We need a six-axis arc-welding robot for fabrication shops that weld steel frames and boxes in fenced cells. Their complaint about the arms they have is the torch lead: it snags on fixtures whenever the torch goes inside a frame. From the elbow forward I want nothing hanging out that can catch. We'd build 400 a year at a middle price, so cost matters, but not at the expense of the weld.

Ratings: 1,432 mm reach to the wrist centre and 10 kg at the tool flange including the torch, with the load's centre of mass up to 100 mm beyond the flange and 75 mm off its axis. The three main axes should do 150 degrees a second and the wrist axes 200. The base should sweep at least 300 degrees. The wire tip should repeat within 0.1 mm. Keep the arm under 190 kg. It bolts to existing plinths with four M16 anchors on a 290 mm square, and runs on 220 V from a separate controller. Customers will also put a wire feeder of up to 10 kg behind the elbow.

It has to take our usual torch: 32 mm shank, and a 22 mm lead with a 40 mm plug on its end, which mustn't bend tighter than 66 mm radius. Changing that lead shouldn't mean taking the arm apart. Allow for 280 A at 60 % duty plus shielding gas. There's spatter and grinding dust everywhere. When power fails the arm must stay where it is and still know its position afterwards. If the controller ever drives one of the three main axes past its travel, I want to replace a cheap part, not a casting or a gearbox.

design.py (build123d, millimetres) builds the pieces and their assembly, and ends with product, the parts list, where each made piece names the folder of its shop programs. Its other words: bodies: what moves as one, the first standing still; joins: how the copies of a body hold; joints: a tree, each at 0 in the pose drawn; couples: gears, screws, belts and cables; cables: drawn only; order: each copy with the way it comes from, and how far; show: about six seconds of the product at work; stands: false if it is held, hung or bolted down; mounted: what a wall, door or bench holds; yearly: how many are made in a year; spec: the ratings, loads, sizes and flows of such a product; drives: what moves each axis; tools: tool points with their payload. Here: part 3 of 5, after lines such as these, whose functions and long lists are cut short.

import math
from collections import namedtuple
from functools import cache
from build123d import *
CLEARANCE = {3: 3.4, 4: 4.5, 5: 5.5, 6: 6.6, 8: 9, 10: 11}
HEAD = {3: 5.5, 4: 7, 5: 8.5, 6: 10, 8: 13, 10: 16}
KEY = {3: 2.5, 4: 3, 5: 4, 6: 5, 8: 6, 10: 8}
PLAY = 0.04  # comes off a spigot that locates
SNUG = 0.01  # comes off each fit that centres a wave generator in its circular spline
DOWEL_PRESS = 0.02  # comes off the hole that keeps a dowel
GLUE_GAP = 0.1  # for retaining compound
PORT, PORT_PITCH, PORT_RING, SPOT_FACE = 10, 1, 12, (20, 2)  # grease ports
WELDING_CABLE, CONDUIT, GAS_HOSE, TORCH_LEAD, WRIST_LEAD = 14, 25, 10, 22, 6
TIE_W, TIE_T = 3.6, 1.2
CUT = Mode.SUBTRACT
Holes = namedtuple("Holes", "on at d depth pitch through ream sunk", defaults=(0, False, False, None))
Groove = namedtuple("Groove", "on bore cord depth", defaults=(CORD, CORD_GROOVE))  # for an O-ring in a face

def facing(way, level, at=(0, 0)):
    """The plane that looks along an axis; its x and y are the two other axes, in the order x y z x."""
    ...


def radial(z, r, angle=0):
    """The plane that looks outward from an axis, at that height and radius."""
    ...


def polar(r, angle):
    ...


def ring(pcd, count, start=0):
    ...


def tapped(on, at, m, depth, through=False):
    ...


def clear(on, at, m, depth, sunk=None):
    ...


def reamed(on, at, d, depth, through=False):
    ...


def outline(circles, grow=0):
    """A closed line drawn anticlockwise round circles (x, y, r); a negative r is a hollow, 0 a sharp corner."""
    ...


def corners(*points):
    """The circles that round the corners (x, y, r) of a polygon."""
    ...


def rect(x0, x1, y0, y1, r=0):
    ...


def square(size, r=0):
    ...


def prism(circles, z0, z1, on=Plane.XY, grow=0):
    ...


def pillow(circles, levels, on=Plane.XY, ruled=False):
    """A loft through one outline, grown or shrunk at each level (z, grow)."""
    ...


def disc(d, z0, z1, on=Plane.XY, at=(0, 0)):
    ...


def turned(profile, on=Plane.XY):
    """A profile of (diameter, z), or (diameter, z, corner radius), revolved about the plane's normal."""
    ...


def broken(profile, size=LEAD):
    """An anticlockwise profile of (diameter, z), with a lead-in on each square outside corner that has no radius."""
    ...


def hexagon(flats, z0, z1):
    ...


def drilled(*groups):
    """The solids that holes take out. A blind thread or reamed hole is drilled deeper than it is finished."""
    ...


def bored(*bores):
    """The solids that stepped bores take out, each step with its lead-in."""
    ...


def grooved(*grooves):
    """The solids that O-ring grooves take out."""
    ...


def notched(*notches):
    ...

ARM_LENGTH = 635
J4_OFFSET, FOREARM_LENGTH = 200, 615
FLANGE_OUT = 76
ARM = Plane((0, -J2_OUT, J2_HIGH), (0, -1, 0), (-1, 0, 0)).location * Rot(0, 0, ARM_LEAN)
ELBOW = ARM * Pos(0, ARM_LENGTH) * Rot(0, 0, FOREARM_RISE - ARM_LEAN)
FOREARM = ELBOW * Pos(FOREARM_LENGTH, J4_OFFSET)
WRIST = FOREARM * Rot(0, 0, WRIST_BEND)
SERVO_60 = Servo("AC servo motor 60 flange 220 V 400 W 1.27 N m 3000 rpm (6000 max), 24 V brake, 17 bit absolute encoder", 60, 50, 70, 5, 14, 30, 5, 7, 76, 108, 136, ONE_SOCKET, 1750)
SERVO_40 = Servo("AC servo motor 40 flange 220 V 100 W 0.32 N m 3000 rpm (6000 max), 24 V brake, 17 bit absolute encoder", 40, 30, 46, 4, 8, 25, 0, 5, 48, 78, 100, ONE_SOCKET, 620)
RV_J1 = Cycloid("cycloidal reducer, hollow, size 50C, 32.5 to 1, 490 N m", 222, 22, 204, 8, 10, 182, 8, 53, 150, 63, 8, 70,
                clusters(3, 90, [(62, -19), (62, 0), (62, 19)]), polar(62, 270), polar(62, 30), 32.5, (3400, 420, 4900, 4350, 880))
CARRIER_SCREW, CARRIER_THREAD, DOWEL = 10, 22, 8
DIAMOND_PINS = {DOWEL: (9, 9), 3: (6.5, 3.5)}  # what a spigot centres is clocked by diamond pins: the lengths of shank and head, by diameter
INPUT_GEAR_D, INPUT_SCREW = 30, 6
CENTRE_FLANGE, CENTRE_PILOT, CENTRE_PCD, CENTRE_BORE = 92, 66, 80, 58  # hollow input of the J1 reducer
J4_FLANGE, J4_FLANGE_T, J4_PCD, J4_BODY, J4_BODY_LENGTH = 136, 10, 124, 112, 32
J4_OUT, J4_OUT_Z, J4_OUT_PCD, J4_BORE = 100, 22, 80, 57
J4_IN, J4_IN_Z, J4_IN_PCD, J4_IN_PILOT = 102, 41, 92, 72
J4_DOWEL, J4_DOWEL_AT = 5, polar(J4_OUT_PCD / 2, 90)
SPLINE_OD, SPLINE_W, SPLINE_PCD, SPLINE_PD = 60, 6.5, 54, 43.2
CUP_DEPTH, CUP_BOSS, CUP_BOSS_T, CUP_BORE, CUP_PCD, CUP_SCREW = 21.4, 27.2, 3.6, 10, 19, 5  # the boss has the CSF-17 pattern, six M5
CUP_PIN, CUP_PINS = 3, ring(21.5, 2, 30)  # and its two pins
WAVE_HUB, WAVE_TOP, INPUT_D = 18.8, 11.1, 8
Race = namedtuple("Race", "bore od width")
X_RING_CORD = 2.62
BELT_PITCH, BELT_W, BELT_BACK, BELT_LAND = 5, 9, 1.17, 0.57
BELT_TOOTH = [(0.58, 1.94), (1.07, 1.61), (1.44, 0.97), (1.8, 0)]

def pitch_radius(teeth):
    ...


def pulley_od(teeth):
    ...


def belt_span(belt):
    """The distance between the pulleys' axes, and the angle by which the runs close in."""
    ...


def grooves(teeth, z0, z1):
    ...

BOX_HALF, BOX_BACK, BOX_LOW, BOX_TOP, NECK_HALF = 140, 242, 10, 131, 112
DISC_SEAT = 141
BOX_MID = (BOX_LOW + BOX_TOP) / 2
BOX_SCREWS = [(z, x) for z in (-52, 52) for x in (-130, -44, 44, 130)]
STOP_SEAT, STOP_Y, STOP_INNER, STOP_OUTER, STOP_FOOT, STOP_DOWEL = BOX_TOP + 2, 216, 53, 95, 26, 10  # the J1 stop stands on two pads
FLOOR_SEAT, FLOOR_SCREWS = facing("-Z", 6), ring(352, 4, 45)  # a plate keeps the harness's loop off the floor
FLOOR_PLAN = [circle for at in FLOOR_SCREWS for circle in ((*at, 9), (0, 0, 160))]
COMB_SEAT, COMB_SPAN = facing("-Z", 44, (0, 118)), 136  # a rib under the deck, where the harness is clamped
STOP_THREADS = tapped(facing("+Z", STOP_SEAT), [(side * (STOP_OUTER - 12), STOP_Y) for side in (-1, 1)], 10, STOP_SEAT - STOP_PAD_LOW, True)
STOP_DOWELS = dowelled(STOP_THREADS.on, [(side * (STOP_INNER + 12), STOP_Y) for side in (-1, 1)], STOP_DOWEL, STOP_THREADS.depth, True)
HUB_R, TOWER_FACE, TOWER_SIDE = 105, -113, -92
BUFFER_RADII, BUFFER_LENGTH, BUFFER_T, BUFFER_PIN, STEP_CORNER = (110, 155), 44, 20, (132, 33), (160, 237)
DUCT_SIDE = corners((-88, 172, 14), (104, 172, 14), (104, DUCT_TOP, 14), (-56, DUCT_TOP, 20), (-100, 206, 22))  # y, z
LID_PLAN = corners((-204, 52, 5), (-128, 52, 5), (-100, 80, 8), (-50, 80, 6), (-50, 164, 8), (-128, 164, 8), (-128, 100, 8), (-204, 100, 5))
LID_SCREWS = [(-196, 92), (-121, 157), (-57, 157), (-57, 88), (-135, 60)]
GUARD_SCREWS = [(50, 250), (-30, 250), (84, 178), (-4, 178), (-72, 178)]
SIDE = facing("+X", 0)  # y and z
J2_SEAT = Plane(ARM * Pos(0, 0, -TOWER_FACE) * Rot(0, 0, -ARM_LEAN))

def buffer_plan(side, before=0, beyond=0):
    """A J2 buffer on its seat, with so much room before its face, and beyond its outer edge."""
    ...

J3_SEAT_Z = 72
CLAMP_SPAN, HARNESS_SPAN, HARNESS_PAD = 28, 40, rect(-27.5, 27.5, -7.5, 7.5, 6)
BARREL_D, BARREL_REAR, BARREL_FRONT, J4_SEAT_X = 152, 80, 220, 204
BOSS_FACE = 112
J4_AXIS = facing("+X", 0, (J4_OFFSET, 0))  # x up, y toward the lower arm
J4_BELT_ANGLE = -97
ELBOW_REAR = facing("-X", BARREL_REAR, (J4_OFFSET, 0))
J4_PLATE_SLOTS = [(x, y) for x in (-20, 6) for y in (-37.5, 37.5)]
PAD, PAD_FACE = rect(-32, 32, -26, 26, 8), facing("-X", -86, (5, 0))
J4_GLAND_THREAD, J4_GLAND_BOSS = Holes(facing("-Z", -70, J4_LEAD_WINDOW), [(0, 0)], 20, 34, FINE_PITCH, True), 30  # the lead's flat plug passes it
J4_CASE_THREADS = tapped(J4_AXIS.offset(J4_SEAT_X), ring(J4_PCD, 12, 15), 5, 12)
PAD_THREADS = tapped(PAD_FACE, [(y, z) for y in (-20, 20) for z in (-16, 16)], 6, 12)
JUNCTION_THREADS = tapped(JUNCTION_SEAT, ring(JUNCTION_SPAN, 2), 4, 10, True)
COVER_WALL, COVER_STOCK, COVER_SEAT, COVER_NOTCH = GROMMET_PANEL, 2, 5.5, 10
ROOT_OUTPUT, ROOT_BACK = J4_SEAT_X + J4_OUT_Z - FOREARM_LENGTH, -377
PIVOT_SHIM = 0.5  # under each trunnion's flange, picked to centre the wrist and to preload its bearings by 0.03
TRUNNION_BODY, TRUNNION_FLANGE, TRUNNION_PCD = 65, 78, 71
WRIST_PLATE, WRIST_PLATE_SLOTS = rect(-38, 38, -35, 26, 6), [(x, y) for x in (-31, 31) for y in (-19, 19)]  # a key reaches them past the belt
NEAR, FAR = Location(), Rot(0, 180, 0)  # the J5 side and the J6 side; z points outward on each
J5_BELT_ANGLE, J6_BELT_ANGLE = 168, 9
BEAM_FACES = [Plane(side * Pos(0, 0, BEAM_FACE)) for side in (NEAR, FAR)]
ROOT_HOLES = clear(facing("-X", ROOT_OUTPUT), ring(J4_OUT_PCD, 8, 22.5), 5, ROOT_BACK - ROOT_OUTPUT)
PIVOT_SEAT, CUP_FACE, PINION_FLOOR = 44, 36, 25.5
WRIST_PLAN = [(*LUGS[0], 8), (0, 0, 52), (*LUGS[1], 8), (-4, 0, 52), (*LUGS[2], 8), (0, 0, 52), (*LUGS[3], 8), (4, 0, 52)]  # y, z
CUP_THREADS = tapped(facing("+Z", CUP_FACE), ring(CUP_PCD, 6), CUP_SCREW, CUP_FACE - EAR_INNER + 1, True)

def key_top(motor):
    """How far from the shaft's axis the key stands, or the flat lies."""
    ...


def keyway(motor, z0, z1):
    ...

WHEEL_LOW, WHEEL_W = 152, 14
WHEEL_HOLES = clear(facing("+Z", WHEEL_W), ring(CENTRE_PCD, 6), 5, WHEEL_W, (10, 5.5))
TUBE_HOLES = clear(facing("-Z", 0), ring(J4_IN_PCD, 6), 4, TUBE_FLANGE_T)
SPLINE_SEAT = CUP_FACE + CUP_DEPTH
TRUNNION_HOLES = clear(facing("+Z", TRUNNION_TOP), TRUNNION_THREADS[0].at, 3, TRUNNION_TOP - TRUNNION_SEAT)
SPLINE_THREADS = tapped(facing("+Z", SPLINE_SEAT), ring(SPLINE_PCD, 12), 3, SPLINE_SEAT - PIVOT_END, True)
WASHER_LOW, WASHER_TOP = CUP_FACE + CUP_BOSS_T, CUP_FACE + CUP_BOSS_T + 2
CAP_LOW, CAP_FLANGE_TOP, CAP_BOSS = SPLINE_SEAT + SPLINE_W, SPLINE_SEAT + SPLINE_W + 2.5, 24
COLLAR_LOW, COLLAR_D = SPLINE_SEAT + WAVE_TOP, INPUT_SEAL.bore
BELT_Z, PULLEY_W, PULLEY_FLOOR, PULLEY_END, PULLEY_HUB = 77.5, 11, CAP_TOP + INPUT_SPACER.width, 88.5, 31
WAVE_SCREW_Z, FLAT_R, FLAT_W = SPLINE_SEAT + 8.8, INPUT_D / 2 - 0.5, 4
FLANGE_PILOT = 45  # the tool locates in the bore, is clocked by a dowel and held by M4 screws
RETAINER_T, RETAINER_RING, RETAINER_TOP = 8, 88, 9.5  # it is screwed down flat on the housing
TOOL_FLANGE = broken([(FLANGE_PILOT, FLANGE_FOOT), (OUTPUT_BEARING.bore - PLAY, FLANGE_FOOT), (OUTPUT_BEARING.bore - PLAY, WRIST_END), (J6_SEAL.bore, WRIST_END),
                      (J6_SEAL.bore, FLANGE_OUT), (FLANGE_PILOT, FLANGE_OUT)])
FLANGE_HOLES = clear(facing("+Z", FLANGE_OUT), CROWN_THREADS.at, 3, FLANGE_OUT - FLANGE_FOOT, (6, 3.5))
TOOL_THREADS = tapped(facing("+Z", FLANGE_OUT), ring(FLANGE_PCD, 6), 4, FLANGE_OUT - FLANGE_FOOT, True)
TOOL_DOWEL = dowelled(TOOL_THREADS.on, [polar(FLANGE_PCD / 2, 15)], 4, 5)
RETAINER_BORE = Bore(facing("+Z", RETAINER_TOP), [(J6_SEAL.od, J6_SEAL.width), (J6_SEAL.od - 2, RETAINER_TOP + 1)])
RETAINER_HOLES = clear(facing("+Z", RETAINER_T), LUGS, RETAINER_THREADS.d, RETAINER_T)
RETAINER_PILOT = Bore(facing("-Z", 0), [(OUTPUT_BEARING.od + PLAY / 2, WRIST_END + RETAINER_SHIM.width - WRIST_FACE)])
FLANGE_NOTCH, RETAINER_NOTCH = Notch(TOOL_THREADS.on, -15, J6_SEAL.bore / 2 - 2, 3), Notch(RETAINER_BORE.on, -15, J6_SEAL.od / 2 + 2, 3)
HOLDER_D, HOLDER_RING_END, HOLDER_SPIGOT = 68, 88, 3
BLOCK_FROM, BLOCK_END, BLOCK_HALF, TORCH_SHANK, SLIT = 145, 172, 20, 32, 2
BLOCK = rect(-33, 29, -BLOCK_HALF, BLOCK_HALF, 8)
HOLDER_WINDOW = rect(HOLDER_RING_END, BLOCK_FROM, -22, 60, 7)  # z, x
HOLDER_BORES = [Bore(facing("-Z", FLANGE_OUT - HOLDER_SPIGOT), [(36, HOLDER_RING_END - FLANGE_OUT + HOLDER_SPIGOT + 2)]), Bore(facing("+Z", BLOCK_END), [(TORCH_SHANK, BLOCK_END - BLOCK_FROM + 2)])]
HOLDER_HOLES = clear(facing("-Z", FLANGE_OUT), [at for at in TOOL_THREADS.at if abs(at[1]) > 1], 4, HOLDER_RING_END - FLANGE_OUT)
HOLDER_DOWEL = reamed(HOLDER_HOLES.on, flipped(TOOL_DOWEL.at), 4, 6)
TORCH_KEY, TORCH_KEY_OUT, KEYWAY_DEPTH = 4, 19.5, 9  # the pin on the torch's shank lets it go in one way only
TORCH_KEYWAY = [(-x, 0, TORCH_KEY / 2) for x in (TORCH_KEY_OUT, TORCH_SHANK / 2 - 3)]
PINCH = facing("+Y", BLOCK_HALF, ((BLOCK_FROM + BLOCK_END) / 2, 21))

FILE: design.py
PINCH_HOLE, PINCH_THREAD = clear(PINCH, [(0, 0)], 6, BLOCK_HALF, (11, 7)), tapped(PINCH.offset(-BLOCK_HALF - SLIT / 2), [(0, 0)], 6, BLOCK_HALF - SLIT / 2, True)


def make_tool_flange():
    with BuildPart() as flange:
        add(turned(TOOL_FLANGE))
        add([*drilled(FLANGE_HOLES, TOOL_THREADS, TOOL_DOWEL), *notched(FLANGE_NOTCH)], mode=CUT)
    return flange.part


def make_bearing_retainer():
    with BuildPart() as retainer:
        add([prism(WRIST_PLAN, 0, RETAINER_T), disc(RETAINER_RING, RETAINER_T, RETAINER_TOP)])
        add(bored(RETAINER_BORE), mode=CUT)
        add(bored(RETAINER_PILOT), mode=CUT)
        add([*drilled(RETAINER_HOLES), *notched(RETAINER_NOTCH)], mode=CUT)
    return retainer.part


def make_torch_holder():
    with BuildPart() as holder:
        add(disc(HOLDER_D, FLANGE_OUT, HOLDER_RING_END))
        add(turned(broken([(0, FLANGE_OUT - HOLDER_SPIGOT), (FLANGE_PILOT - PLAY, FLANGE_OUT - HOLDER_SPIGOT), (FLANGE_PILOT - PLAY, FLANGE_OUT + 1), (0, FLANGE_OUT + 1)])))
        add(prism(BLOCK, HOLDER_RING_END, BLOCK_END) - prism(HOLDER_WINDOW, -30, 30, facing("+Y", 0)))
        add(bored(*HOLDER_BORES), mode=CUT)
        add(prism(rect(0, 40, -SLIT / 2, SLIT / 2), BLOCK_FROM - 1, BLOCK_END + 1), mode=CUT)
        add(prism(TORCH_KEYWAY, BLOCK_END - KEYWAY_DEPTH, BLOCK_END + 1), mode=CUT)
        add(drilled(HOLDER_HOLES, HOLDER_DOWEL, PINCH_HOLE), mode=CUT)
        add(drilled(PINCH_THREAD), mode=CUT)
    return holder.part


# ---------------------------------------------------------------- stop block and cable saddles

# The J1 stop is a tongue of mild steel between two feet. The turret's lug meets its nose, and bends its neck at 11 kN (2.2 kN m about J1):
# 35 degrees of bend, 27 mm at the nose, take the arm's 301 J at full reach, load and speed. It is replaced after a crash
STOP_T, NOSE_T, NOSE_HALF, NOSE_TIP, NOSE_END, TONGUE_W, TONGUE_ROOT, SPINE_W = 20, 7, 18, 172, 204, 18, 244, 20
STOP_HALF = [(NOSE_HALF, NOSE_TIP, 3), (NOSE_HALF + 3.5, NOSE_END - 6, 3), (TONGUE_W / 2, NOSE_END + 4, 8), (TONGUE_W / 2, TONGUE_ROOT, 6), (STOP_INNER, TONGUE_ROOT, 6),
             (STOP_INNER, STOP_Y - STOP_FOOT / 2, 5), (STOP_OUTER, STOP_Y - STOP_FOOT / 2, 5), (STOP_OUTER, TONGUE_ROOT - 8, 10), (STOP_INNER + 14, TONGUE_ROOT + SPINE_W, 10)]
STOP_PLAN = corners(*STOP_HALF, *((-x, y, r) for x, y, r in STOP_HALF[::-1]))
NOSE_STEP = rect(-28, 28, NOSE_TIP - 12, NOSE_END)  # the turret's disc passes over the nose
STOP_HOLES = [clear(facing("+Z", STOP_T), STOP_THREADS.at, STOP_THREADS.d, STOP_T), reamed(facing("+Z", STOP_T), STOP_DOWELS.at, STOP_DOWEL + DOWEL_PRESS, STOP_T, True)]
Saddle = namedtuple("Saddle", "ways span height")  # ways: the place and diameter of each cable
SADDLE_W, SADDLE_END, SQUEEZE = 14, 7, 0.6
CABLE_SADDLE, HARNESS_SADDLE = Saddle([(0, WELDING_CABLE)], CLAMP_SPAN, 18), Saddle([(0, CONDUIT)], HARNESS_SPAN, 29)
RISERS = {"welding": (-52, WELDING_CABLE), "gas": (-36, GAS_HOSE), "grease": (-23, 6), "signal trunk": (-11, 8), "J2 encoder": (1, 6), "J1 encoder": (12, 6),
          "power trunk": (25, 12), "J1 power": (40, 10), "J2 power": (54, 10)}
COMB = Saddle(list(RISERS.values()), COMB_SPAN, 22)


def make_j1_stop():
    with BuildPart() as stop:
        add(prism(STOP_PLAN, 0, STOP_T))
        add([prism(NOSE_STEP, NOSE_T, STOP_T + 1), *drilled(*STOP_HOLES)], mode=CUT)
    return stop.part


def saddle_plan(s):
    return rect(-s.span / 2 - SADDLE_END, s.span / 2 + SADDLE_END, -SADDLE_W / 2, SADDLE_W / 2, 5)


def saddle_slots(s):
    return [[(d / 2 - SQUEEZE, x, d / 2), (-d, x, d / 2)] for x, d in s.ways]  # z, x


def saddle_holes(s):
    return clear(facing("+Z", s.height), ring(s.span, 2), 5, s.height)


def saddle(s):
    with BuildPart() as block:
        add(prism(saddle_plan(s), 0, s.height))
        add([prism(slot, -SADDLE_W, SADDLE_W, facing("+Y", 0)) for slot in saddle_slots(s)], mode=CUT)
        add(drilled(saddle_holes(s)), mode=CUT)
    return block.part


@cache
def make_cable_clamp():
    return saddle(CABLE_SADDLE)


@cache
def make_harness_clamp():
    return saddle(HARNESS_SADDLE)


def make_harness_comb():
    return saddle(COMB)


# ---------------------------------------------------------------- sheet steel: the flat lies on z = 0

Sheet = namedtuple("Sheet", "t plan windows threads flanges", defaults=((), ()))
Flange = namedtuple("Flange", "on leg windows threads")  # on: x along the bend's start, y outward; the leg is drawn from the bend's end
THIN, THICK, TAPPED_PLATE, POST_T = 3, 4, 5, 6  # a bend's inside radius is the sheet's thickness


def round_holes(at, d):
    return [[(x, y, d / 2)] for x, y in at]


def window(at, size, r):
    return rect(at[0] - size[0] / 2, at[0] + size[0] / 2, at[1] - size[1] / 2, at[1] + size[1] / 2, r)


def slots(at, m, travel):
    return [[(x - travel, y, CLEARANCE[m] / 2), (x + travel, y, CLEARANCE[m] / 2)] for x, y in at]


def leg_plane(flange, t):
    return Plane(flange.on.from_local_coords((0, 2 * t, 2 * t)), flange.on.x_dir, -flange.on.y_dir)


def sheet_threads(sheet):
    faces = [(Plane.XY, sheet.threads), *((leg_plane(f, sheet.t), f.threads) for f in sheet.flanges)]
    return [tapped(on.offset(sheet.t), at, m, sheet.t, True) for on, groups in faces for at, m in groups]


def sheet_part(sheet):
    t = sheet.t
    with BuildPart() as part:
        add(prism(sheet.plan, 0, t))
        for flange in sheet.flanges:
            start, end = flange.leg[0][0], flange.leg[1][0]
            root = flange.on * Face(Wire.make_polygon([(start, 0, 0), (end, 0, 0), (end, 0, t), (start, 0, t)]))
            revolve(root, Axis(flange.on.from_local_coords((0, 0, 2 * t)), flange.on.x_dir), 90)
            add(prism(flange.leg, 0, t, leg_plane(flange, t)))
        for on, windows in [(Plane.XY, sheet.windows), *((leg_plane(f, t), f.windows) for f in sheet.flanges)]:
            for opening in windows:
                add(prism(opening, -1, t + 1, on), mode=CUT)
        for hole in drilled(*sheet_threads(sheet)):
            add(hole, mode=CUT)
    return part.part


def connector_screws(c):
    return [(x, y) for x in (-16, 16) for y in (-c.span / 2, c.span / 2)]


# rear plate of the base, x up; the cut-outs and M4 holes are those of industrial connectors, size 16B for power and 10B for signals
Connector = namedtuple("Connector", "at window span")
PANEL_CONNECTORS = [Connector((-23, 68), (35, 86), 103), Connector((23, 60), (35, 66), 83)]
WELDING_INLET, GAS_INLET, GREASE_INLET, EARTH_AT, BOARD_AT = (-22, -82), (24, -77), (24, -108), (-22, -113), (0, -22)
WELDING_THREAD, GAS_THREAD, GREASE_THREAD = 20, 16, 12
BOARD_LENGTH, BOARD_WIDTH, BOARD_T, STANDOFF_D, STANDOFF_LENGTH = 84, 66, 1.6, 4.2, 25
BOARD_HOLES, BOARD_PLUG = [(x, y) for x in (-38, 38) for y in (-29, 29)], (0, -26)
CELLS_AT = [(0, 21), (0, 2)]
CELL_PEGS, CELL_PEG_D = [(x + side * 23.24, y - side * 6) for x, y in CELLS_AT for side in (-1, 1)], 2.64  # AA holders, Keystone 2460
STANDOFFS_AT = [(BOARD_AT[0] + x, BOARD_AT[1] + y) for x, y in BOARD_HOLES]
HATCH_AT, CELL_WINDOW, HATCH_SCREWS = (0, -34), (66, 44), ring(80, 2)  # the cells face a window, and are changed under its hatch
CONNECTOR_PLATE = Sheet(TAPPED_PLATE, rect(BOX_LOW - BOX_MID, BOX_TOP - BOX_MID, -BOX_HALF, BOX_HALF, 4),
                        [*(window(c.at, c.window, 2) for c in PANEL_CONNECTORS),
                         *round_holes(BOX_SCREWS, CLEARANCE[5]), *round_holes([WELDING_INLET], WELDING_THREAD + 0.5), *round_holes([GAS_INLET], GAS_THREAD + 0.5),
                         *round_holes([GREASE_INLET], GREASE_THREAD + 0.5), *round_holes(STANDOFFS_AT, STANDOFF_D), window(HATCH_AT, CELL_WINDOW, 4)],
                        [([(c.at[0] + u, c.at[1] + v) for c in PANEL_CONNECTORS for u, v in connector_screws(c)], 4), ([EARTH_AT], 5), ([(HATCH_AT[0] + x, HATCH_AT[1] + y) for x, y in HATCH_SCREWS], 4)])
BATTERY_HATCH = Sheet(THIN, window((0, 0), (93, 54), 5), round_holes(HATCH_SCREWS, CLEARANCE[4]))
FLOOR_PLATE = Sheet(THIN, FLOOR_PLAN, [*round_holes(FLOOR_SCREWS, CLEARANCE[5]), *round_holes([(0, 0)], 9)])  # with a drain
TRUNNION_SHIM = Sheet(PIVOT_SHIM, [(0, 0, TRUNNION_FLANGE / 2)], [*round_holes(TRUNNION_HOLES.at, CLEARANCE[3]), *round_holes([(0, 0)], TRUNNION_BODY + 0.3)])
J2_BUFFER = Sheet(BUFFER_T, buffer_plan(1), [])
J2_BUFFER_HOLE = Holes(facing("+Z", BUFFER_T), [BUFFER_PIN], DOWEL + GLUE_GAP, BUFFER_T, through=True)

GLAND_AT = (70, 226)
CABLE_GUARD = Sheet(THIN, DUCT_SIDE, [*round_holes(GUARD_SCREWS, CLEARANCE[5]), *round_holes([GLAND_AT], WELDING_THREAD + 0.5)])
DUCT_LID = Sheet(THIN, LID_PLAN, round_holes(LID_SCREWS, CLEARANCE[5]))


def motor_plate(motor, plan, slots_at, screw, travel):
    return Sheet(TAPPED_PLATE, plan, [*round_holes([(0, 0)], motor.pilot + 0.3), *slots(slots_at, screw, travel)], [(ring(motor.pcd, 4, 45), motor.screw)])


J4_PLATE = motor_plate(SERVO_60, corners((-30, -45, 4), (30, -45, 14), (30, 45, 14), (-30, 45, 4)), J4_PLATE_SLOTS, 5, 1.5)

WRIST_MOTOR_PLATE = motor_plate(SERVO_40, WRIST_PLATE, WRIST_PLATE_SLOTS, 4, 1.2)

PLATFORM_Y = 114
POST = Plane(PAD_FACE.origin + PAD_FACE.z_dir * POST_T, (0, 0, -1), (1, 0, 0))
PLATFORM = Plane((0, PLATFORM_Y, 0), (1, 0, 0), (0, 1, 0))  # x forward, y toward the motors' side
# The post is a plate between two gussets, welded to them and to the platform: a 10 kg feeder stresses it to 30 MPa in an emergency stop of 2.9 g
POST_HALF, POST_LOW, POST_FRONT = 26, PAD_FACE.origin.Y - 30, PAD_FACE.origin.X
FEEDER_POST = Sheet(POST_T, rect(-POST_HALF, POST_HALF, POST_LOW - POST.origin.Y, PLATFORM_Y - POST.origin.Y), round_holes([(z, y) for y, z in PAD_THREADS.at], CLEARANCE[6]))
POST_GUSSET = Sheet(THICK, corners((POST_FRONT - 18, POST_LOW, 4), (POST_FRONT - 1, POST_LOW, 0), (POST_FRONT - 1, 45, 10), (-26, PLATFORM_Y - 8, 4), (-26, PLATFORM_Y, 0),
                                   (-138, PLATFORM_Y, 0), (-138, PLATFORM_Y - 8, 4)), [])
PLATFORM_REAR, PLATFORM_FRONT, PLATFORM_NOSE, PLATFORM_NEAR, PLATFORM_FAR = -142, 15, 55, -112, 66  # the nose carries the welding terminal, beside the belt cover
WELDING_OUTLET, GAS_OUTLET, FEEDER_OUTLET, FEEDER_THREAD = (32, -85), (-80, -96), (-20, 50), 16
# The wire feeder stands behind the torch socket on insulating bushes, right over the post, with its outlet on the J4 axis, and may overhang the rear edge
FEEDER_HOLES, FEEDER_NEAR = [(x, y) for x in (-130, -80) for y in (-44, 44)], -60
BRACKET_REAR, BRACKET_HALF, BRACKET_SCREWS = -44, 36, [(x, y) for x in (-21, -5) for y in (-27, 27)]  # its slots set the torch lead's slack
TORCH_SOCKET_AT = (0, J4_OFFSET - PLATFORM_Y - 3 * THICK)
SOCKET_BRACKET = Sheet(THICK, corners((BRACKET_REAR, -BRACKET_HALF, 0), (BRACKET_REAR + 49, -BRACKET_HALF, 4), (BRACKET_REAR + 49, BRACKET_HALF, 4), (BRACKET_REAR, BRACKET_HALF, 0)), slots(BRACKET_SCREWS, 4, 3), (),
                       [Flange(Plane((BRACKET_REAR, 0, 0), (0, 1, 0), (0, 0, 1)), corners((-BRACKET_HALF, 0, 0), (BRACKET_HALF, 0, 0), (21, 96, 18), (-21, 96, 18)),
                               round_holes([TORCH_SOCKET_AT], WELDING_THREAD + 0.5), [])])
FEEDER_PLATFORM = Sheet(THICK, corners((PLATFORM_REAR, PLATFORM_NEAR, 0), (PLATFORM_NOSE, PLATFORM_NEAR, 12), (PLATFORM_NOSE, -62, 12), (PLATFORM_FRONT, -45, 12),
                                       (PLATFORM_FRONT, PLATFORM_FAR, 12), (PLATFORM_REAR, PLATFORM_FAR, 12)),
                        [*round_holes(FEEDER_HOLES, CLEARANCE[6]), *round_holes([WELDING_OUTLET], WELDING_THREAD + 0.5), *round_holes([GAS_OUTLET], GAS_THREAD + 0.5),
                         *round_holes([FEEDER_OUTLET], FEEDER_THREAD + 0.5)], [(BRACKET_SCREWS, 4)],
                        [Flange(Plane((PLATFORM_REAR, 0, 0), (0, 1, 0), (0, 0, 1)),
                                corners((PLATFORM_NEAR + 4, 0, 0), (FEEDER_NEAR, 0, 0), (FEEDER_NEAR, 58, 10), (PLATFORM_NEAR + 4, 58, 10)), [], []),
                         Flange(Plane((0, PLATFORM_NEAR, 0), (-1, 0, 0), (0, 0, 1)),
                                corners((60, 0, 0), (-PLATFORM_REAR - 4, 0, 0), (-PLATFORM_REAR - 4, 52, 8), (110, 52, 8), (60, 16, 8)), [], [])])


def make_connector_plate():
    return sheet_part(CONNECTOR_PLATE)


def make_cable_guard():
    return sheet_part(CABLE_GUARD)


def make_duct_lid():
    return sheet_part(DUCT_LID)


def make_j4_motor_plate():
    return sheet_part(J4_PLATE)


@cache
def make_wrist_motor_plate():
    return sheet_part(WRIST_MOTOR_PLATE)


def make_feeder_post():
    return sheet_part(FEEDER_POST)


@cache
def make_post_gusset():
    return sheet_part(POST_GUSSET)


def make_feeder_platform():
    return sheet_part(FEEDER_PLATFORM)


def make_socket_bracket():
    return sheet_part(SOCKET_BRACKET)


def make_battery_hatch():
    return sheet_part(BATTERY_HATCH)


def make_floor_plate():
    return sheet_part(FLOOR_PLATE)


@cache
def make_trunnion_shim():
    return sheet_part(TRUNNION_SHIM)


@cache
def make_j2_buffer():
    with BuildPart() as buffer:
        add(sheet_part(J2_BUFFER))
        add(drilled(J2_BUFFER_HOLE), mode=CUT)
    return buffer.part


def make_battery_board():
    """Keeps the six encoders' turn counts while the power is off"""
    with BuildPart() as board:
        with BuildSketch():
            Rectangle(BOARD_LENGTH, BOARD_WIDTH)
            with Locations(*BOARD_HOLES):
                Circle(3.2 / 2, mode=CUT)
            with Locations(*CELL_PEGS):
                Circle(CELL_PEG_D / 2, mode=CUT)
        extrude(amount=BOARD_T)
    return board.part


# ---------------------------------------------------------------- bought: servo motors, with the flange on z = 0 and the shaft up

SHAFT_PLAY, SOCKET_HEIGHT = 0.02, 10


def pilot_height(m):
    return 5 if m.size > 100 else 3


def servo_body(m, z0, z1, size, r):
    reliefs = [prism([(x, y, HEAD[m.screw] / 2 + 0.02 * m.size), (2 * x, 2 * y, 0.3 * m.size)], z0 - 1, z1 + 1) for x, y in ring(m.pcd, 4, 45)]
    return prism(square(size, r), z0, z1) - reliefs


def rotor_profile(m, gap=0):
    journal, tail = m.shaft + 1 + gap, 0.4 * m.shaft + gap
    steps = [(tail, 12 - m.length - gap), (tail, 4 - m.brake - gap), (journal, 4 - m.brake - gap), (journal, -m.stator + 6 - gap), (0.5 * m.size + 6 * gap, -m.stator + 6 - gap),
             (0.5 * m.size + 6 * gap, -m.flange - 8 + gap), (journal, -m.flange - 8 + gap), (journal, pilot_height(m) + gap)]
    return [(0, steps[0][1]), *steps, (0, steps[-1][1])]


def sockets(m):
    return [facing("-Y", -m.size / 2, (-(m.brake + m.length) / 2, x)) for x, _ in m.sockets]


def shaft_thread(m):
    return tapped(facing("+Z", m.reach), [(0, 0)], INPUT_SCREW, 16)


@cache
def make_servo_stator(m):
    with BuildPart() as stator:
        add(prism(square(m.size, 0.09 * m.size), -m.flange, 0))
        add(turned(broken([(0, -1), (m.pilot - PLAY, -1), (m.pilot - PLAY, pilot_height(m)), (0, pilot_height(m))])))
        add(servo_body(m, -m.stator, -m.flange, m.size - 1.5, 2))
        with Locations(*[Rot(0, 0, 90 * k) * Pos(m.size / 2, y * m.size, -(m.stator + m.flange) / 2) for k in range(4) for y in (-0.15, 0, 0.15)]):
            Box(0.06 * m.size, 0.04 * m.size, m.stator - m.flange - 12, mode=CUT)  # cooling flutes
        add([turned(rotor_profile(m, 0.1)), *drilled(clear(Plane.XY, ring(m.pcd, 4, 45), m.screw, m.flange))], mode=CUT)
    return stator.part


@cache
def make_servo_brake(m):
    with BuildPart() as brake:
        add(servo_body(m, -m.brake, -m.stator, m.size, 2))
        add(turned(rotor_profile(m, 0.1)), mode=CUT)
    return brake.part


@cache
def make_servo_encoder(m):
    with BuildPart() as encoder:
        add(pillow(square(0.9 * m.size, 0.33 * m.size), [(-m.brake, 0), (0.04 * m.size - m.length, -0.01 * m.size), (-m.length, -0.05 * m.size)], ruled=True))
        for on, (_, d) in zip(sockets(m), m.sockets):
            add([prism(square(d + 3, 2), -0.2 * m.size, 0, on), disc(d, 0, SOCKET_HEIGHT, on)])
            add(disc(d - 3, 2, SOCKET_HEIGHT, on) - prism(rect(d / 2 - 2.5, d, -0.7, 0.7), 0, SOCKET_HEIGHT, on), mode=CUT)  # with its key
        add([turned(rotor_profile(m, 0.1)), *(disc(HEAD[m.screw] + 0.6, -m.length, 0, at=at) for at in ring(m.pcd, 4, 45))], mode=CUT)
    return encoder.part


@cache
def make_servo_rotor(m):
    with BuildPart() as rotor:
        add(turned(rotor_profile(m)))
        add(turned(broken([(0, 0), (m.shaft - SHAFT_PLAY, 0), (m.shaft - SHAFT_PLAY, m.reach), (0, m.reach)])))
        if m.key:  # parallel key, DIN 6885 A
            r = (m.key - SHAFT_PLAY) / 2
            add(prism([(0, pilot_height(m) + 2 + r, r), (0, m.reach - 1 - r, r)], 0, key_top(m), SIDE))
        else:
            add(prism(rect(key_top(m), 10, -10, 10), pilot_height(m) + 1, m.reach + 1), mode=CUT)
        if m.shaft > INPUT_SCREW + 10:
            add(drilled(shaft_thread(m)), mode=CUT)
    return rotor.part


def plug_outlet(d):
    return Vector(d + 8, 0, 15 + d / 2)


@cache
def make_plug(d):
    """An angled round plug that screws onto a motor's socket."""
    out = plug_outlet(d)
    with BuildPart() as plug:
        add(turned(broken([(d, 2), (d + 4, 2), (d + 4, 14), (d + 2, 14), (d + 2, 16 + d), (0, 16 + d), (0, SOCKET_HEIGHT), (d, SOCKET_HEIGHT)])))
        add(turned(broken([(0, 0), (0.7 * d, 0), (0.7 * d, out.X), (0, out.X)]), facing("+X", 0, (0, out.Z))))
    return plug.part


# ---------------------------------------------------------------- bought: reducers

MAIN_BEARING_W, LOBES = 10, 39
CENTRE_TOP = WHEEL_LOW - DISC_SEAT


def ring_groove(d, on):
    """The face groove of an O-ring of that bore."""
    return grooved(Groove(on, d))[0]


def disc_room(rv):
    return MAIN_BEARING_W + 2 - rv.spigot_length, min(rv.top - MAIN_BEARING_W - 2, rv.out_z - CARRIER_THREAD - 1)


def carrier_pins(rv):
    """Three posts and three crankshafts join the carrier's two plates through the discs."""
    return [(x, y, 0.2 * (rv.spigot - rv.bore) - 4 * (k % 2) - 3) for k, (x, y) in enumerate(ring((rv.spigot - 20 + rv.bore) / 2, 6, 90))]


def carrier_threads(rv):
    return tapped(facing("+Z", rv.out_z), rv.bolts, CARRIER_SCREW, CARRIER_THREAD, True)


def make_cycloid_case(rv):
    bore = rv.spigot - 10
    with BuildPart() as case:
        add(turned(broken([(bore, -rv.spigot_length), (rv.spigot - PLAY, -rv.spigot_length), (rv.spigot - PLAY, 0), (rv.od, 0), (rv.od, rv.flange),
                           (rv.spigot - 1, rv.flange), (rv.spigot - 1, rv.top), (bore, rv.top)])))
        add([ring_groove(rv.spigot, facing("-Z", 0)), *drilled(clear(facing("+Z", rv.flange), ring(rv.pcd, rv.count, 180 / rv.count), rv.screw, rv.flange))], mode=CUT)
    return case.part


def make_cycloid_bearings(rv):
    """The pair of angular-contact bearings that carries the link."""
    with BuildPart() as bearings:
        for z in (1 - rv.spigot_length, rv.top - MAIN_BEARING_W - 1):
            add(turned([(rv.spigot - 20, z), (rv.spigot - 10, z), (rv.spigot - 10, z + MAIN_BEARING_W), (rv.spigot - 20, z + MAIN_BEARING_W)]))
    return bearings.part


def make_cycloid_discs(rv):
    """Two lobed discs, half a turn apart; the needles that they roll on aren't drawn"""
    (low, high), r = disc_room(rv), rv.spigot / 2 - 5.3
    with BuildPart() as discs:
        for k in range(2):
            with BuildSketch(Plane.XY.offset(low + k * (high - low + 0.5) / 2)):
                with BuildLine():
                    for n in range(LOBES):
                        ThreePointArc(*[polar(r - 2 * abs(f), 360 * (n + f / 2) / LOBES + 180 * k) for f in (-1, 0, 1)])
                make_face()
                Circle(rv.bore / 2 + 1, mode=CUT)
            extrude(amount=(high - low - 0.5) / 2)
        add([disc(d, low - 1, high + 1, at=(x, y)) for x, y, d in carrier_pins(rv)], mode=CUT)
    return discs.part


def make_cycloid_carrier(rv):
    (low, high), waist = disc_room(rv), rv.spigot - 20.1
    with BuildPart() as carrier:
        add(turned(broken([(rv.bore, -rv.back), (waist, -rv.back), (waist, low - 1), (rv.bore, low - 1)])))
        add(turned(broken([(rv.bore, high + 1), (waist, high + 1), (waist, rv.top + 1), (rv.out - PLAY, rv.top + 1), (rv.out - PLAY, rv.out_z), (rv.bore, rv.out_z)])))
        add([disc(d, low - 2, high + 2, at=(x, y)) for x, y, d in carrier_pins(rv)])
        face = facing("+Z", rv.out_z)
        add(drilled(carrier_threads(rv), Holes(face, [rv.dowel], DOWEL + SHAFT_PLAY, 10), Holes(face, [rv.grease], 5, rv.out_z - high)), mode=CUT)
        add(ring_groove(rv.bore + 4, face), mode=CUT)
        if rv is RV_J1:
            add(disc(CENTRE_FLANGE + 2, -rv.back - 1, 0), mode=CUT)
    return carrier.part


CENTRE_THREADS = tapped(facing("-Z", -CENTRE_TOP), WHEEL_HOLES.at, 5, 10, True)


def make_centre_gear():
    """The hollow input of the J1 reducer."""
    low, high = disc_room(RV_J1)
    with BuildPart() as gear:
        add(turned(broken([(CENTRE_BORE, -CENTRE_TOP - 4), (CENTRE_PILOT - PLAY, -CENTRE_TOP - 4), (CENTRE_PILOT - PLAY, -CENTRE_TOP), (CENTRE_FLANGE, -CENTRE_TOP),
                           (CENTRE_FLANGE, -0.1), (RV_J1.bore - 0.1, -0.1), (RV_J1.bore - 0.1, RV_J1.top), (CENTRE_BORE, RV_J1.top)])))
        add(disc(RV_J1.bore + 1.6, low - 0.9, high + 0.9) - disc(CENTRE_BORE + 1, 0, RV_J1.top))  # its teeth, between the carrier's plates
        add(drilled(CENTRE_THREADS), mode=CUT)
    return gear.part


J2_INPUT_SCREW, J3_INPUT_SCREW, INPUT_GRIP = 55, 45, 14


def make_input_gear(m, screw):
    """Keyed to the motor's shaft, and drawn onto its end by one screw."""
    start, end = pilot_height(m) + 1, m.reach + screw - INPUT_GRIP
    with BuildPart() as gear:
        add(turned(broken([(m.shaft, start), (INPUT_GEAR_D, start), (INPUT_GEAR_D, end), (CLEARANCE[INPUT_SCREW], end), (CLEARANCE[INPUT_SCREW], m.reach), (m.shaft, m.reach)])))
        add(keyway(m, 0, m.reach), mode=CUT)
    return gear.part


J4_OUT_THREADS = tapped(facing("+Z", J4_OUT_Z), ROOT_HOLES.at, 5, 10)
J4_IN_THREADS = tapped(facing("-Z", -J4_IN_Z), TUBE_HOLES.at, 4, 7, True)


def make_j4_case():
    with BuildPart() as case:
        add(turned(broken([(J4_IN_PILOT + 0.1, -J4_BODY_LENGTH), (J4_BODY - PLAY, -J4_BODY_LENGTH), (J4_BODY - PLAY, 0), (J4_FLANGE, 0), (J4_FLANGE, J4_FLANGE_T), (J4_BODY, J4_FLANGE_T),
                           (J4_BODY, 15), (J4_OUT + 0.06, 15), (J4_OUT + 0.06, -0.1), (J4_IN_PILOT + 0.1, -0.1)])))
        add(drilled(clear(facing("+Z", J4_FLANGE_T), J4_CASE_THREADS.at, 5, J4_FLANGE_T)), mode=CUT)
    return case.part


def make_j4_output():
    with BuildPart() as output:
        add(turned(broken([(J4_BORE, 0), (J4_OUT - PLAY, 0), (J4_OUT - PLAY, J4_OUT_Z), (J4_BORE, J4_OUT_Z)])))
        add(drilled(J4_OUT_THREADS, Holes(J4_OUT_THREADS.on, [J4_DOWEL_AT], J4_DOWEL + SHAFT_PLAY, 7)), mode=CUT)
    return output.part


def make_j4_input():
    with BuildPart() as shaft:
        add(turned(broken([(J4_BORE, -J4_IN_Z - 3), (J4_IN_PILOT - PLAY, -J4_IN_Z - 3), (J4_IN_PILOT - PLAY, -J4_IN_Z), (J4_IN, -J4_IN_Z), (J4_IN, J4_IN_THREADS.depth - J4_IN_Z),
                           (J4_IN_PILOT, J4_IN_THREADS.depth - J4_IN_Z), (J4_IN_PILOT, -0.5), (J4_BORE, -0.5)])))
        add(drilled(J4_IN_THREADS), mode=CUT)
    return shaft.part


WAVE_THREAD = tapped(radial(WAVE_SCREW_Z, WAVE_HUB / 2), [(0, 0)], 3, (WAVE_HUB - INPUT_D) / 2 + 0.3, True)


@cache
def make_circular_spline():
    with BuildPart() as spline:
        add(turned(broken([(SPLINE_PD + 0.1, SPLINE_SEAT), (SPLINE_OD - SNUG, SPLINE_SEAT), (SPLINE_OD - SNUG, CAP_LOW), (SPLINE_PD + 0.1, CAP_LOW)], 0.6)))
        add(drilled(Holes(facing("+Z", CAP_LOW), SPLINE_THREADS.at, 3.5, SPLINE_W, through=True)), mode=CUT)
    return spline.part


def make_flexspline(pins=()):
    d, floor = SPLINE_PD - 0.3, CUP_FACE + 0.3
    with BuildPart() as cup:
        add(turned([(CUP_BORE, CUP_FACE), (CUP_BOSS, CUP_FACE), (CUP_BOSS, floor), (d - 4, floor), (d - 0.5, floor + 1.8), (d - 0.5, SPLINE_SEAT - 0.5), (d, SPLINE_SEAT), (d, CAP_LOW - 0.3),
                    (d - 1.6, CAP_LOW - 0.3), (d - 1.6, floor + 2), (d - 4.6, floor + 0.5), (CUP_BOSS, floor + 0.5), (CUP_BOSS, WASHER_LOW), (CUP_BORE, WASHER_LOW)]))
        add(drilled(clear(facing("+Z", WASHER_LOW), CUP_THREADS.at, CUP_SCREW, CUP_BOSS_T), reamed(facing("+Z", WASHER_LOW), pins, CUP_PIN + SHAFT_PLAY, CUP_BOSS_T, True)), mode=CUT)
    return cup.part


@cache
def make_wave_generator():
    top, balls = CAP_LOW - 0.5, 0.82 * SPLINE_PD
    with BuildPart() as wave:
        add(turned([(INPUT_D, SPLINE_SEAT), (0.95 * SPLINE_PD, SPLINE_SEAT), (0.95 * SPLINE_PD, top), (balls + 2.4, top), (balls + 2.4, top - 2), (balls - 2.4, top - 2),
                    (balls - 2.4, top), (WAVE_HUB, top), (WAVE_HUB, COLLAR_LOW), (INPUT_D + 0.6, COLLAR_LOW), (INPUT_D, COLLAR_LOW - 0.3)]))
        add(drilled(WAVE_THREAD), mode=CUT)
    return wave.part


# ---------------------------------------------------------------- bought: bearings, seals, belts and pulleys


@cache
def make_inner_ring(b):
    land = b.bore + 0.325 * (b.od - b.bore)
    with BuildPart() as inner:
        add(turned(broken([(b.bore, 0), (land, 0), (land, b.width), (b.bore, b.width)], 0.3)))
    return inner.part


@cache
def make_outer_ring(b):
    """With its rolling elements, shut in by their shields."""
    shield, land = b.bore + 0.325 * (b.od - b.bore) + 0.1, b.bore + 0.68 * (b.od - b.bore)
    with BuildPart() as outer:
        add(turned(broken([(shield, 0.4), (land, 0.4), (land, 0), (b.od, 0), (b.od, b.width), (land, b.width), (land, b.width - 0.4), (shield, b.width - 0.4)], 0.3)))
    return outer.part


@cache
def make_shaft_seal(s):
    wall, w = (s.od - s.bore) / 4, s.width
    with BuildPart() as seal:
        add(turned([(s.bore + wall, 0), (s.od - 1, 0), (s.od, 0.5), (s.od, w - 0.5), (s.od - 1, w), (s.od - wall, w), (s.od - wall, 0.3 * w), (s.bore + 1.6 * wall, 0.3 * w),
                    (s.bore + 1.6 * wall, 0.95 * w), (s.bore + wall, 0.95 * w), (s.bore, 0.72 * w)]))
    return seal.part


def make_x_ring(s):
    """Four lips, drawn free: groove and shaft squeeze them by an eighth."""
    mid, half = (s.bore + s.od) / 2, X_RING_CORD / 2
    lobes = [(1, -1), (1, -0.45), (0.75, 0), (1, 0.45), (1, 1), (0.45, 1), (0, 0.75), (-0.45, 1)]
    section = lobes + [(-u, -v) for u, v in lobes]
    with BuildPart() as seal:
        add(turned([(mid + 2 * half * u, s.width / 2 + half * v) for u, v in section]))
    return seal.part


def belt_point(belt, s, h):
    """The point s along the pitch line, clockwise from the top of the driven pulley, and h outside it."""
    (span, lean), r1, r2 = belt_span(belt), pitch_radius(belt.driven), pitch_radius(belt.motor)
    run, wrap, s = span * math.cos(lean), r2 * (math.pi - 2 * lean), s % (belt.teeth * BELT_PITCH)
    for length, x, r, normal, turning in ((run, 0, r1, math.pi / 2 - lean, 0), (wrap, span, r2, math.pi / 2 - lean, 1), (run, span, r2, lean - math.pi / 2, 0), (math.inf, 0, r1, lean - math.pi / 2, 1)):
        if s <= length:
            angle, straight = normal - turning * s / r, s * (1 - turning)
            return x + (r + h) * math.cos(angle) + straight * math.sin(angle), (r + h) * math.sin(angle) - straight * math.cos(angle)
        s -= length


def make_belt(belt):
    tooth = [(side * u, -BELT_LAND - depth) for side in (-1, 1) for u, depth in BELT_TOOTH[::side]]
    with BuildPart() as loop:
        with BuildSketch():
            add(Face(outline([(0, 0, pitch_radius(belt.driven)), (belt_span(belt)[0], 0, pitch_radius(belt.motor))], BELT_BACK)))
            Polygon(*[belt_point(belt, k * BELT_PITCH + u, h) for k in range(belt.teeth) for u, h in tooth][::-1], align=None, mode=CUT)
        extrude(amount=BELT_W / 2, both=True)
    return loop.part


MOTOR_PULLEY_END, MOTOR_PULLEY_SCREW = 15, 11  # from the middle of the belt


def pulley_thread(m):
    return tapped(radial(MOTOR_PULLEY_SCREW, key_top(m) + 5), [(0, 0)], 4, 5, True)


@cache
def make_motor_pulley(m, teeth):
    od, hub, half = pulley_od(teeth), 2 * key_top(m) + 10, PULLEY_W / 2
    with BuildPart() as pulley:
        add(disc(od, -half, half) - grooves(teeth, -half, half))
        add([disc(od + 4, -half - 1, -half), disc(od + 4, half, half + 1), disc(hub, half, MOTOR_PULLEY_END)])
        add([disc(m.shaft, -20, 20), *drilled(pulley_thread(m))], mode=CUT)
        if m.key:
            add(keyway(m, -20, 20), mode=CUT)
    return pulley.part


@cache
def make_spacer(s):
    with BuildPart() as spacer:
        Cylinder(s.od / 2, s.width, align=(Align.CENTER, Align.CENTER, Align.MIN))
        Hole(s.bore / 2 + 0.05)
    return spacer.part


# ---------------------------------------------------------------- bought: torch, z along J6

TORCH_BEND_Z, TORCH_BEND, NECK_D, NECK_LENGTH, TORCH_REACH, WIRE_WAY = 288, 22, 13, 57, 133, 4
NOZZLE = Pos(0, 0, TORCH_BEND_Z) * Rot(0, -TORCH_BEND, 0)
TORCH_BOOT, TORCH_COUPLING, TORCH_NUT, TORCH_CLAMP, TORCH_NECK = 90, 115, 218, 247, 270
SENSOR_D, SENSOR_SCREW = 42, (4, 5)
SENSOR_SCREW_AT = radial(BLOCK_END + 20, SENSOR_D / 2 - 0.2, 85)


def torch_section(profile):
    with BuildPart() as section:
        add(turned(broken([(WIRE_WAY, profile[0][1]), *profile, (WIRE_WAY, profile[-1][1])], 1)))
    return section.part


def make_torch_boot():
    return torch_section([(31, TORCH_BOOT), (31, TORCH_COUPLING - 6), (26, TORCH_COUPLING)])


def make_torch_coupling():
    with BuildPart() as coupling:
        add(torch_section([(22, TORCH_COUPLING), (22, BLOCK_FROM - 2)]))
        add(hexagon(24, TORCH_COUPLING + 12, BLOCK_FROM - 6) - disc(WIRE_WAY, 0, BLOCK_END))
    return coupling.part


def make_shock_sensor():
    with BuildPart() as sensor:
        add(torch_section([(TORCH_SHANK - PLAY, BLOCK_FROM - 2), (TORCH_SHANK - PLAY, BLOCK_END), (SENSOR_D, BLOCK_END), (SENSOR_D, TORCH_NUT - 16), (36, TORCH_NUT)]))
        add(disc(TORCH_KEY - SHAFT_PLAY, -6, 0, radial(BLOCK_END - KEYWAY_DEPTH / 2, TORCH_KEY_OUT, 180)))
        add(disc(SENSOR_SCREW[0], -SENSOR_SCREW[1], 1, SENSOR_SCREW_AT), mode=CUT)
    return sensor.part


def make_torch_nut():
    with BuildPart() as nut:
        add(torch_section([(36, TORCH_NUT), (36, TORCH_NUT + 14), (28, TORCH_CLAMP)]))
        add([disc(3, TORCH_NUT + 2, TORCH_NUT + 20, at=at) for at in ring(37, 12)], mode=CUT)
    return nut.part


def make_neck_clamp():
    with BuildPart() as clamp:
        add(torch_section([(25, TORCH_CLAMP), (25, TORCH_NECK)]))
        add(prism(rect(-19, -8, -7, 7, 2), TORCH_CLAMP + 1, TORCH_NECK - 1))
        add([disc(7, -9, 9, facing("+Y", 0), (z, -14.5)) for z in (TORCH_CLAMP + 6, TORCH_NECK - 6)])
    return clamp.part


def make_torch_neck():
    with BuildPart() as neck:
        with BuildLine():
            FilletPolyline((0, 0, TORCH_NECK), NOZZLE.position, (NOZZLE * Pos(0, 0, NECK_LENGTH)).position, radius=70)
        with BuildSketch(Plane.XY.offset(TORCH_NECK)):
            Circle(NECK_D / 2)
            Circle(WIRE_WAY / 2, mode=CUT)
        sweep()
    return neck.part


def make_gas_nozzle():
    with BuildPart() as nozzle:
        add(turned([(WIRE_WAY, NECK_LENGTH), (18, NECK_LENGTH), (18, NECK_LENGTH + 12), (16, NECK_LENGTH + 13), (16, TORCH_REACH - 14), (14, TORCH_REACH), (12, TORCH_REACH),
                    (13, NECK_LENGTH + 25), (7, NECK_LENGTH + 25), (6, TORCH_REACH - 2), (1.2, TORCH_REACH - 2), (1.2, NECK_LENGTH + 30), (WIRE_WAY, NECK_LENGTH + 25)], Plane(NOZZLE)))
    return nozzle.part


# ---------------------------------------------------------------- bought: fittings, with the panel's face on z = 0

Fitting = namedtuple("Fitting", "thread flats body height bore")
FITTING_TAIL = 16
WELDING_SOCKET, GAS_UNION = Fitting(WELDING_THREAD, 27, 22, 22, 9), Fitting(GAS_THREAD, 21, 17, 20, 7)
GLAND, TORCH_SOCKET = Fitting(WELDING_THREAD, 24, 22, 20, WELDING_CABLE), Fitting(WELDING_THREAD, 36, 33, 36, 6)
GREASE_UNION, SMALL_GLAND = Fitting(GREASE_THREAD, 17, 8, 16, 3), Fitting(J4_GLAND_THREAD.d, 24, 22, 20, 7)
FEEDER_SOCKET = Fitting(FEEDER_THREAD, 21, 18, 14, 8)
CONNECTOR_FLANGE, CONNECTOR_TAIL = 5, 14
NUT_D, NUT_PITCH, NUT_GRIP, TORCH_PLUG_LENGTH = 40, 2, 10, 38  # the central (Euro) connector's union nut, M33 x 2; plug and nut pass the grommet and the J4 sleeve


@cache
def make_fitting(f):
    with BuildPart() as fitting:
        add(turned(broken([(0, -FITTING_TAIL), (f.thread, -FITTING_TAIL), (f.thread, 1), (f.body, 1), (f.body, f.height), (0, f.height)], 1)))
        add(hexagon(f.flats, 0, 6))
        Hole(f.bore / 2, 2 * f.height)
    return fitting.part


def make_torch_plug():
    """On the socket's nose, which is at z = 0."""
    with BuildPart() as plug:
        add(turned(broken([(TORCH_SOCKET.body, -NUT_GRIP), (NUT_D, -NUT_GRIP), (NUT_D, 14), (34, 14), (28, TORCH_PLUG_LENGTH), (WIRE_WAY, TORCH_PLUG_LENGTH), (WIRE_WAY, 0), (TORCH_SOCKET.body, 0)], 1)))
        add([disc(3, -NUT_GRIP, 14, at=at) for at in ring(NUT_D + 1, 12)], mode=CUT)
    return plug.part


def make_connector(c):
    """Bulkhead housing with its insert and latch"""
    (w, length), end = c.window, c.span / 2
    with BuildPart() as connector:
        add([prism(rect(-21.5, 21.5, -end - 5, end + 5, 4), 0, CONNECTOR_FLANGE), prism(rect(-21.5, 21.5, 5 - end, end - 5, 5), 0, 27)])
        add(prism(rect(1 - w / 2, w / 2 - 1, 1 - length / 2, length / 2 - 1, 2), -CONNECTOR_TAIL, 0))
        add([prism(rect(-8, 8, y - 2, y + 2, 1), 14, 34) for y in (4 - end, end - 4)])
        add(prism(rect(-17, 17, 1 - length / 2, length / 2 - 1, 3), 20, 30), mode=CUT)
        pins = [(x, y) for x in (-10, 0, 10) for y in range(8 - length // 2, length // 2, 10)]
        add(drilled(Holes(facing("+Z", 20), pins, 3, 8), clear(facing("+Z", CONNECTOR_FLANGE), connector_screws(c), 4, CONNECTOR_FLANGE)), mode=CUT)
    return connector.part


JUNCTION_SIZE, JUNCTION_HEIGHT, JUNCTION_EAR, FLAT_PLUG_IN, FLAT_PLUG_OUT = (55, 16), 29, 4, 8, 12
JUNCTION_WAYS = [facing("+Y", JUNCTION_SIZE[1] / 2, (z, x)) for z in (6.5, 20.5) for x in (-18.5, 0, 18.5)]
FLAT_PLUG, J3_PLUG, J3_WAY = (10, 14), (13, 19), 4  # the J3 motor's lead has the larger plug


def make_junction_block():
    """The trunks end in it, and the six leads beyond the elbow are plugged into it"""
    with BuildPart() as block:
        add([prism(window((0, 0), JUNCTION_SIZE, 1), 0, JUNCTION_HEIGHT), prism([(*at, 4.5) for at in JUNCTION_THREADS.at], 0, JUNCTION_EAR)])
        add([prism(flat_plug_plan(J3_PLUG if k == J3_WAY else FLAT_PLUG), -FLAT_PLUG_IN, 1, on, 0.05) for k, on in enumerate(JUNCTION_WAYS)], mode=CUT)
        add(drilled(clear(facing("+Z", JUNCTION_EAR), JUNCTION_THREADS.at, 4, JUNCTION_EAR)), mode=CUT)
    return block.part


def flat_plug_plan(size):
    x, y = size[0] / 2, size[1] / 2
    return [(-x, -y, 0), (x, -y, 0), (x, y - 2, 0), (x - 2, y, 0), (-x, y, 0)]  # one corner is the key


@cache
def make_junction_plug(size):
    with BuildPart() as plug:
        add(prism(flat_plug_plan(size), -FLAT_PLUG_IN, FLAT_PLUG_OUT))
    return plug.part


def make_grommet(hole, bore):
    with BuildPart() as grommet:
        add(turned([(bore, -COVER_WALL - 3), (hole - 1, -COVER_WALL - 3), (hole + 2, -COVER_WALL - 0.5), (hole + 2, -COVER_WALL), (hole, -COVER_WALL), (hole, 0), (hole + 7, 0), (hole + 7, 2, 1), (bore, 2, 1)]))
    return grommet.part


LUG_T, LUG_REACH = 1, 20


@cache
def make_earth_lug():
    with BuildPart() as lug:
        add(prism([(0, 0, 5), (10, 0, 3)], 0, LUG_T))
        add(disc(5.6, 9, LUG_REACH, SIDE, (0, 2.9)))
        Hole(5.3 / 2, 5)
    return lug.part


@cache
def make_lock_washer():
    with BuildPart() as washer:
        add(disc(10, 0, LUG_T))
        add([disc(1.2, 0, LUG_T, at=at) for at in ring(10, 12)], mode=CUT)
        Hole(5.3 / 2, 5)
    return washer.part


EYE_SHANK = {8: 13, 10: 17}


@cache
def make_eye_bolt(m):
    """DIN 580."""
    with BuildPart() as eye:
        add(turned(broken([(0, -EYE_SHANK[m]), (m, -EYE_SHANK[m]), (m, 0), (2.5 * m, 0), (2.5 * m, 0.375 * m), (1.75 * m, 0.75 * m), (0, 0.75 * m)])))
        with Locations(Pos(0, 0, 2.25 * m) * Rot(90, 0, 0)):
            Torus(1.75 * m, m / 2)
    return eye.part


@cache
def make_cable_tie(t):
    loop = [*((t.bundle * ((t.abreast - 1) / 2 - k), t.lift, t.bundle / 2) for k in range(t.abreast)), *rect(-t.width / 2, t.width / 2, -t.wall, 0, 1)[:2]]
    with BuildPart() as tie:
        add(prism(loop, -TIE_W / 2, TIE_W / 2, Plane.XZ, TIE_T) - prism(loop, -TIE_W, TIE_W, Plane.XZ))
        add(prism(rect(-3, 3, -3, 3, 1), -t.wall - 4.6, -t.wall))
    return tie.part


SEALING_RING, PLUG_LENGTH, ELBOW_THREAD, ELBOW_OUTLET = Race(PORT + 0.1, 14, 1), 8, 6, Vector(21, 0, 14)


@cache
def make_grease_plug():
    with BuildPart() as plug:
        add(turned(broken([(0, -PLUG_LENGTH), (PORT, -PLUG_LENGTH), (PORT, 0), (SEALING_RING.od, 0), (SEALING_RING.od, 3), (0, 3)])))
        add(hexagon(5, -2, 4), mode=CUT)
    return plug.part


def make_sealing_cap(s):
    with BuildPart() as cap:
        add(turned([(0, 0), (s.od, 0, 1), (s.od, s.width), (s.bore, s.width), (s.bore, 1), (0, 1)]))
    return cap.part


def make_grease_elbow():
    arm = facing("+X", 0, (0, ELBOW_OUTLET.Z))
    with BuildPart() as elbow:
        add(turned(broken([(0, -ELBOW_THREAD), (PORT, -ELBOW_THREAD), (PORT, 1), (12.8, 1), (12.8, ELBOW_OUTLET.Z + 7), (0, ELBOW_OUTLET.Z + 7)])))
        add([hexagon(13, 0, 5), disc(12, 0, ELBOW_OUTLET.X, arm)])
        add(disc(4.2, -ELBOW_THREAD, ELBOW_OUTLET.Z + 4), mode=CUT)
        add(disc(6.2, 0, ELBOW_OUTLET.X, arm), mode=CUT)
    return elbow.part


# ---------------------------------------------------------------- bought: standard parts


def make_cap_screw(m, length):
    with BuildPart() as screw:
        add(turned([(0, -length), (0.8 * m, -length), (m, 0.1 * m - length), (m, 0), (HEAD[m], 0), (HEAD[m], 0.9 * m), (HEAD[m] - 0.2 * m, m), (0, m)]))
        add(hexagon(KEY[m], 0.45 * m, m), mode=CUT)
    return screw.part

def make_button_screw(m, length):
    with BuildPart() as screw:
        add(turned([(0, -length), (0.8 * m, -length), (m, 0.1 * m - length), (m, 0), (1.9 * m, 0), (1.9 * m, 0.1 * m), (1.5 * m, 0.38 * m), (0.8 * m, 0.55 * m), (0, 0.55 * m)]))
        add(hexagon(KEY[m - 1], 0.15 * m, m), mode=CUT)
    return screw.part


def make_set_screw(m, length):
    with BuildPart() as screw:
        add(turned([(0, -length), (0.76 * m, -length), (m, 0.12 * m - length), (m, 0), (0, 0)]))
        add(hexagon(m / 2, -m / 2, 0), mode=CUT)
    return screw.part


def make_dowel(d, length):
    with BuildPart() as dowel:
        add(turned(broken([(0, 0), (d, 0), (d, length), (0, length)], d / 10)))
    return dowel.part


def make_diamond_pin(d, length):
    """Its round shank (m6) is pressed in; beyond a neck, its head (g6) bears on two lands, across y."""
    shank, land, waist, head = DIAMOND_PINS[d][0], d / 4, 0.75 * d, d - SNUG
    neck = shank + d / 10
    half = [(land / 2, -d, 0), (land / 2, -d / 2, 0), (waist / 2, 0, 0), (land / 2, d / 2, 0), (land / 2, d, 0)]
    with BuildPart() as pin:
        add(turned(broken([(0, neck), (head, neck), (head, length), (0, length)], d / 10)))
        add(prism([*half, *[(-x, -y, r) for x, y, r in half]], 0, length), mode=Mode.INTERSECT)
        add([make_dowel(d, shank), disc(0.6 * d, shank, neck)])
    return pin.part


def make_o_ring(bore, cord):
    with BuildPart() as o_ring:
        Torus((bore + cord) / 2, cord / 2)
    return o_ring.part


def make_lock_nut(m, pitch):
    with BuildPart() as nut:
        add(hexagon(1.5 * m, 0, m / 2))
        Hole(m / 2, m)
    return nut.part


def make_standoff(m, length):
    with BuildPart() as standoff:
        add(disc(STANDOFF_D, 0, length))
        Hole(m / 2, 2 * length)
    return standoff.part


# ---------------------------------------------------------------- where things stand

WORLD, OVER = Location(), Rot(180, 0, 0)
J1_REDUCER = facing("-Z", DISC_SEAT).location
J2_CASE, J2_CARRIER = J2_SEAT.location, ARM * Pos(0, 0, -TOWER_FACE)
J3_CASE, J3_CARRIER = ELBOW * Pos(0, 0, J3_SEAT_Z), ARM * Pos(0, ARM_LENGTH, J3_SEAT_Z)
J4_REDUCER, ELBOW_BACK = ELBOW * J4_AXIS.offset(J4_SEAT_X).location, ELBOW * ELBOW_REAR.location
SIDES, EARS = [FOREARM * NEAR, FOREARM * FAR], [WRIST * NEAR, WRIST * FAR]
SIDE_COVER_AT, FOREARM_COVERS = ELBOW * Pos(0, 0, BOSS_FACE), [FOREARM * on.location for on in BEAM_FACES]

J4_SLEEVE_AT = FOREARM * facing("-X", ROOT_BACK).location

J4_BELT_Z = 13
J4_DRIVE = ELBOW_BACK * Rot(0, 0, -J4_BELT_ANGLE)
WRIST_DRIVES = [side * Rot(0, 0, angle) for side, angle in zip(SIDES, (J5_BELT_ANGLE, J6_BELT_ANGLE))]
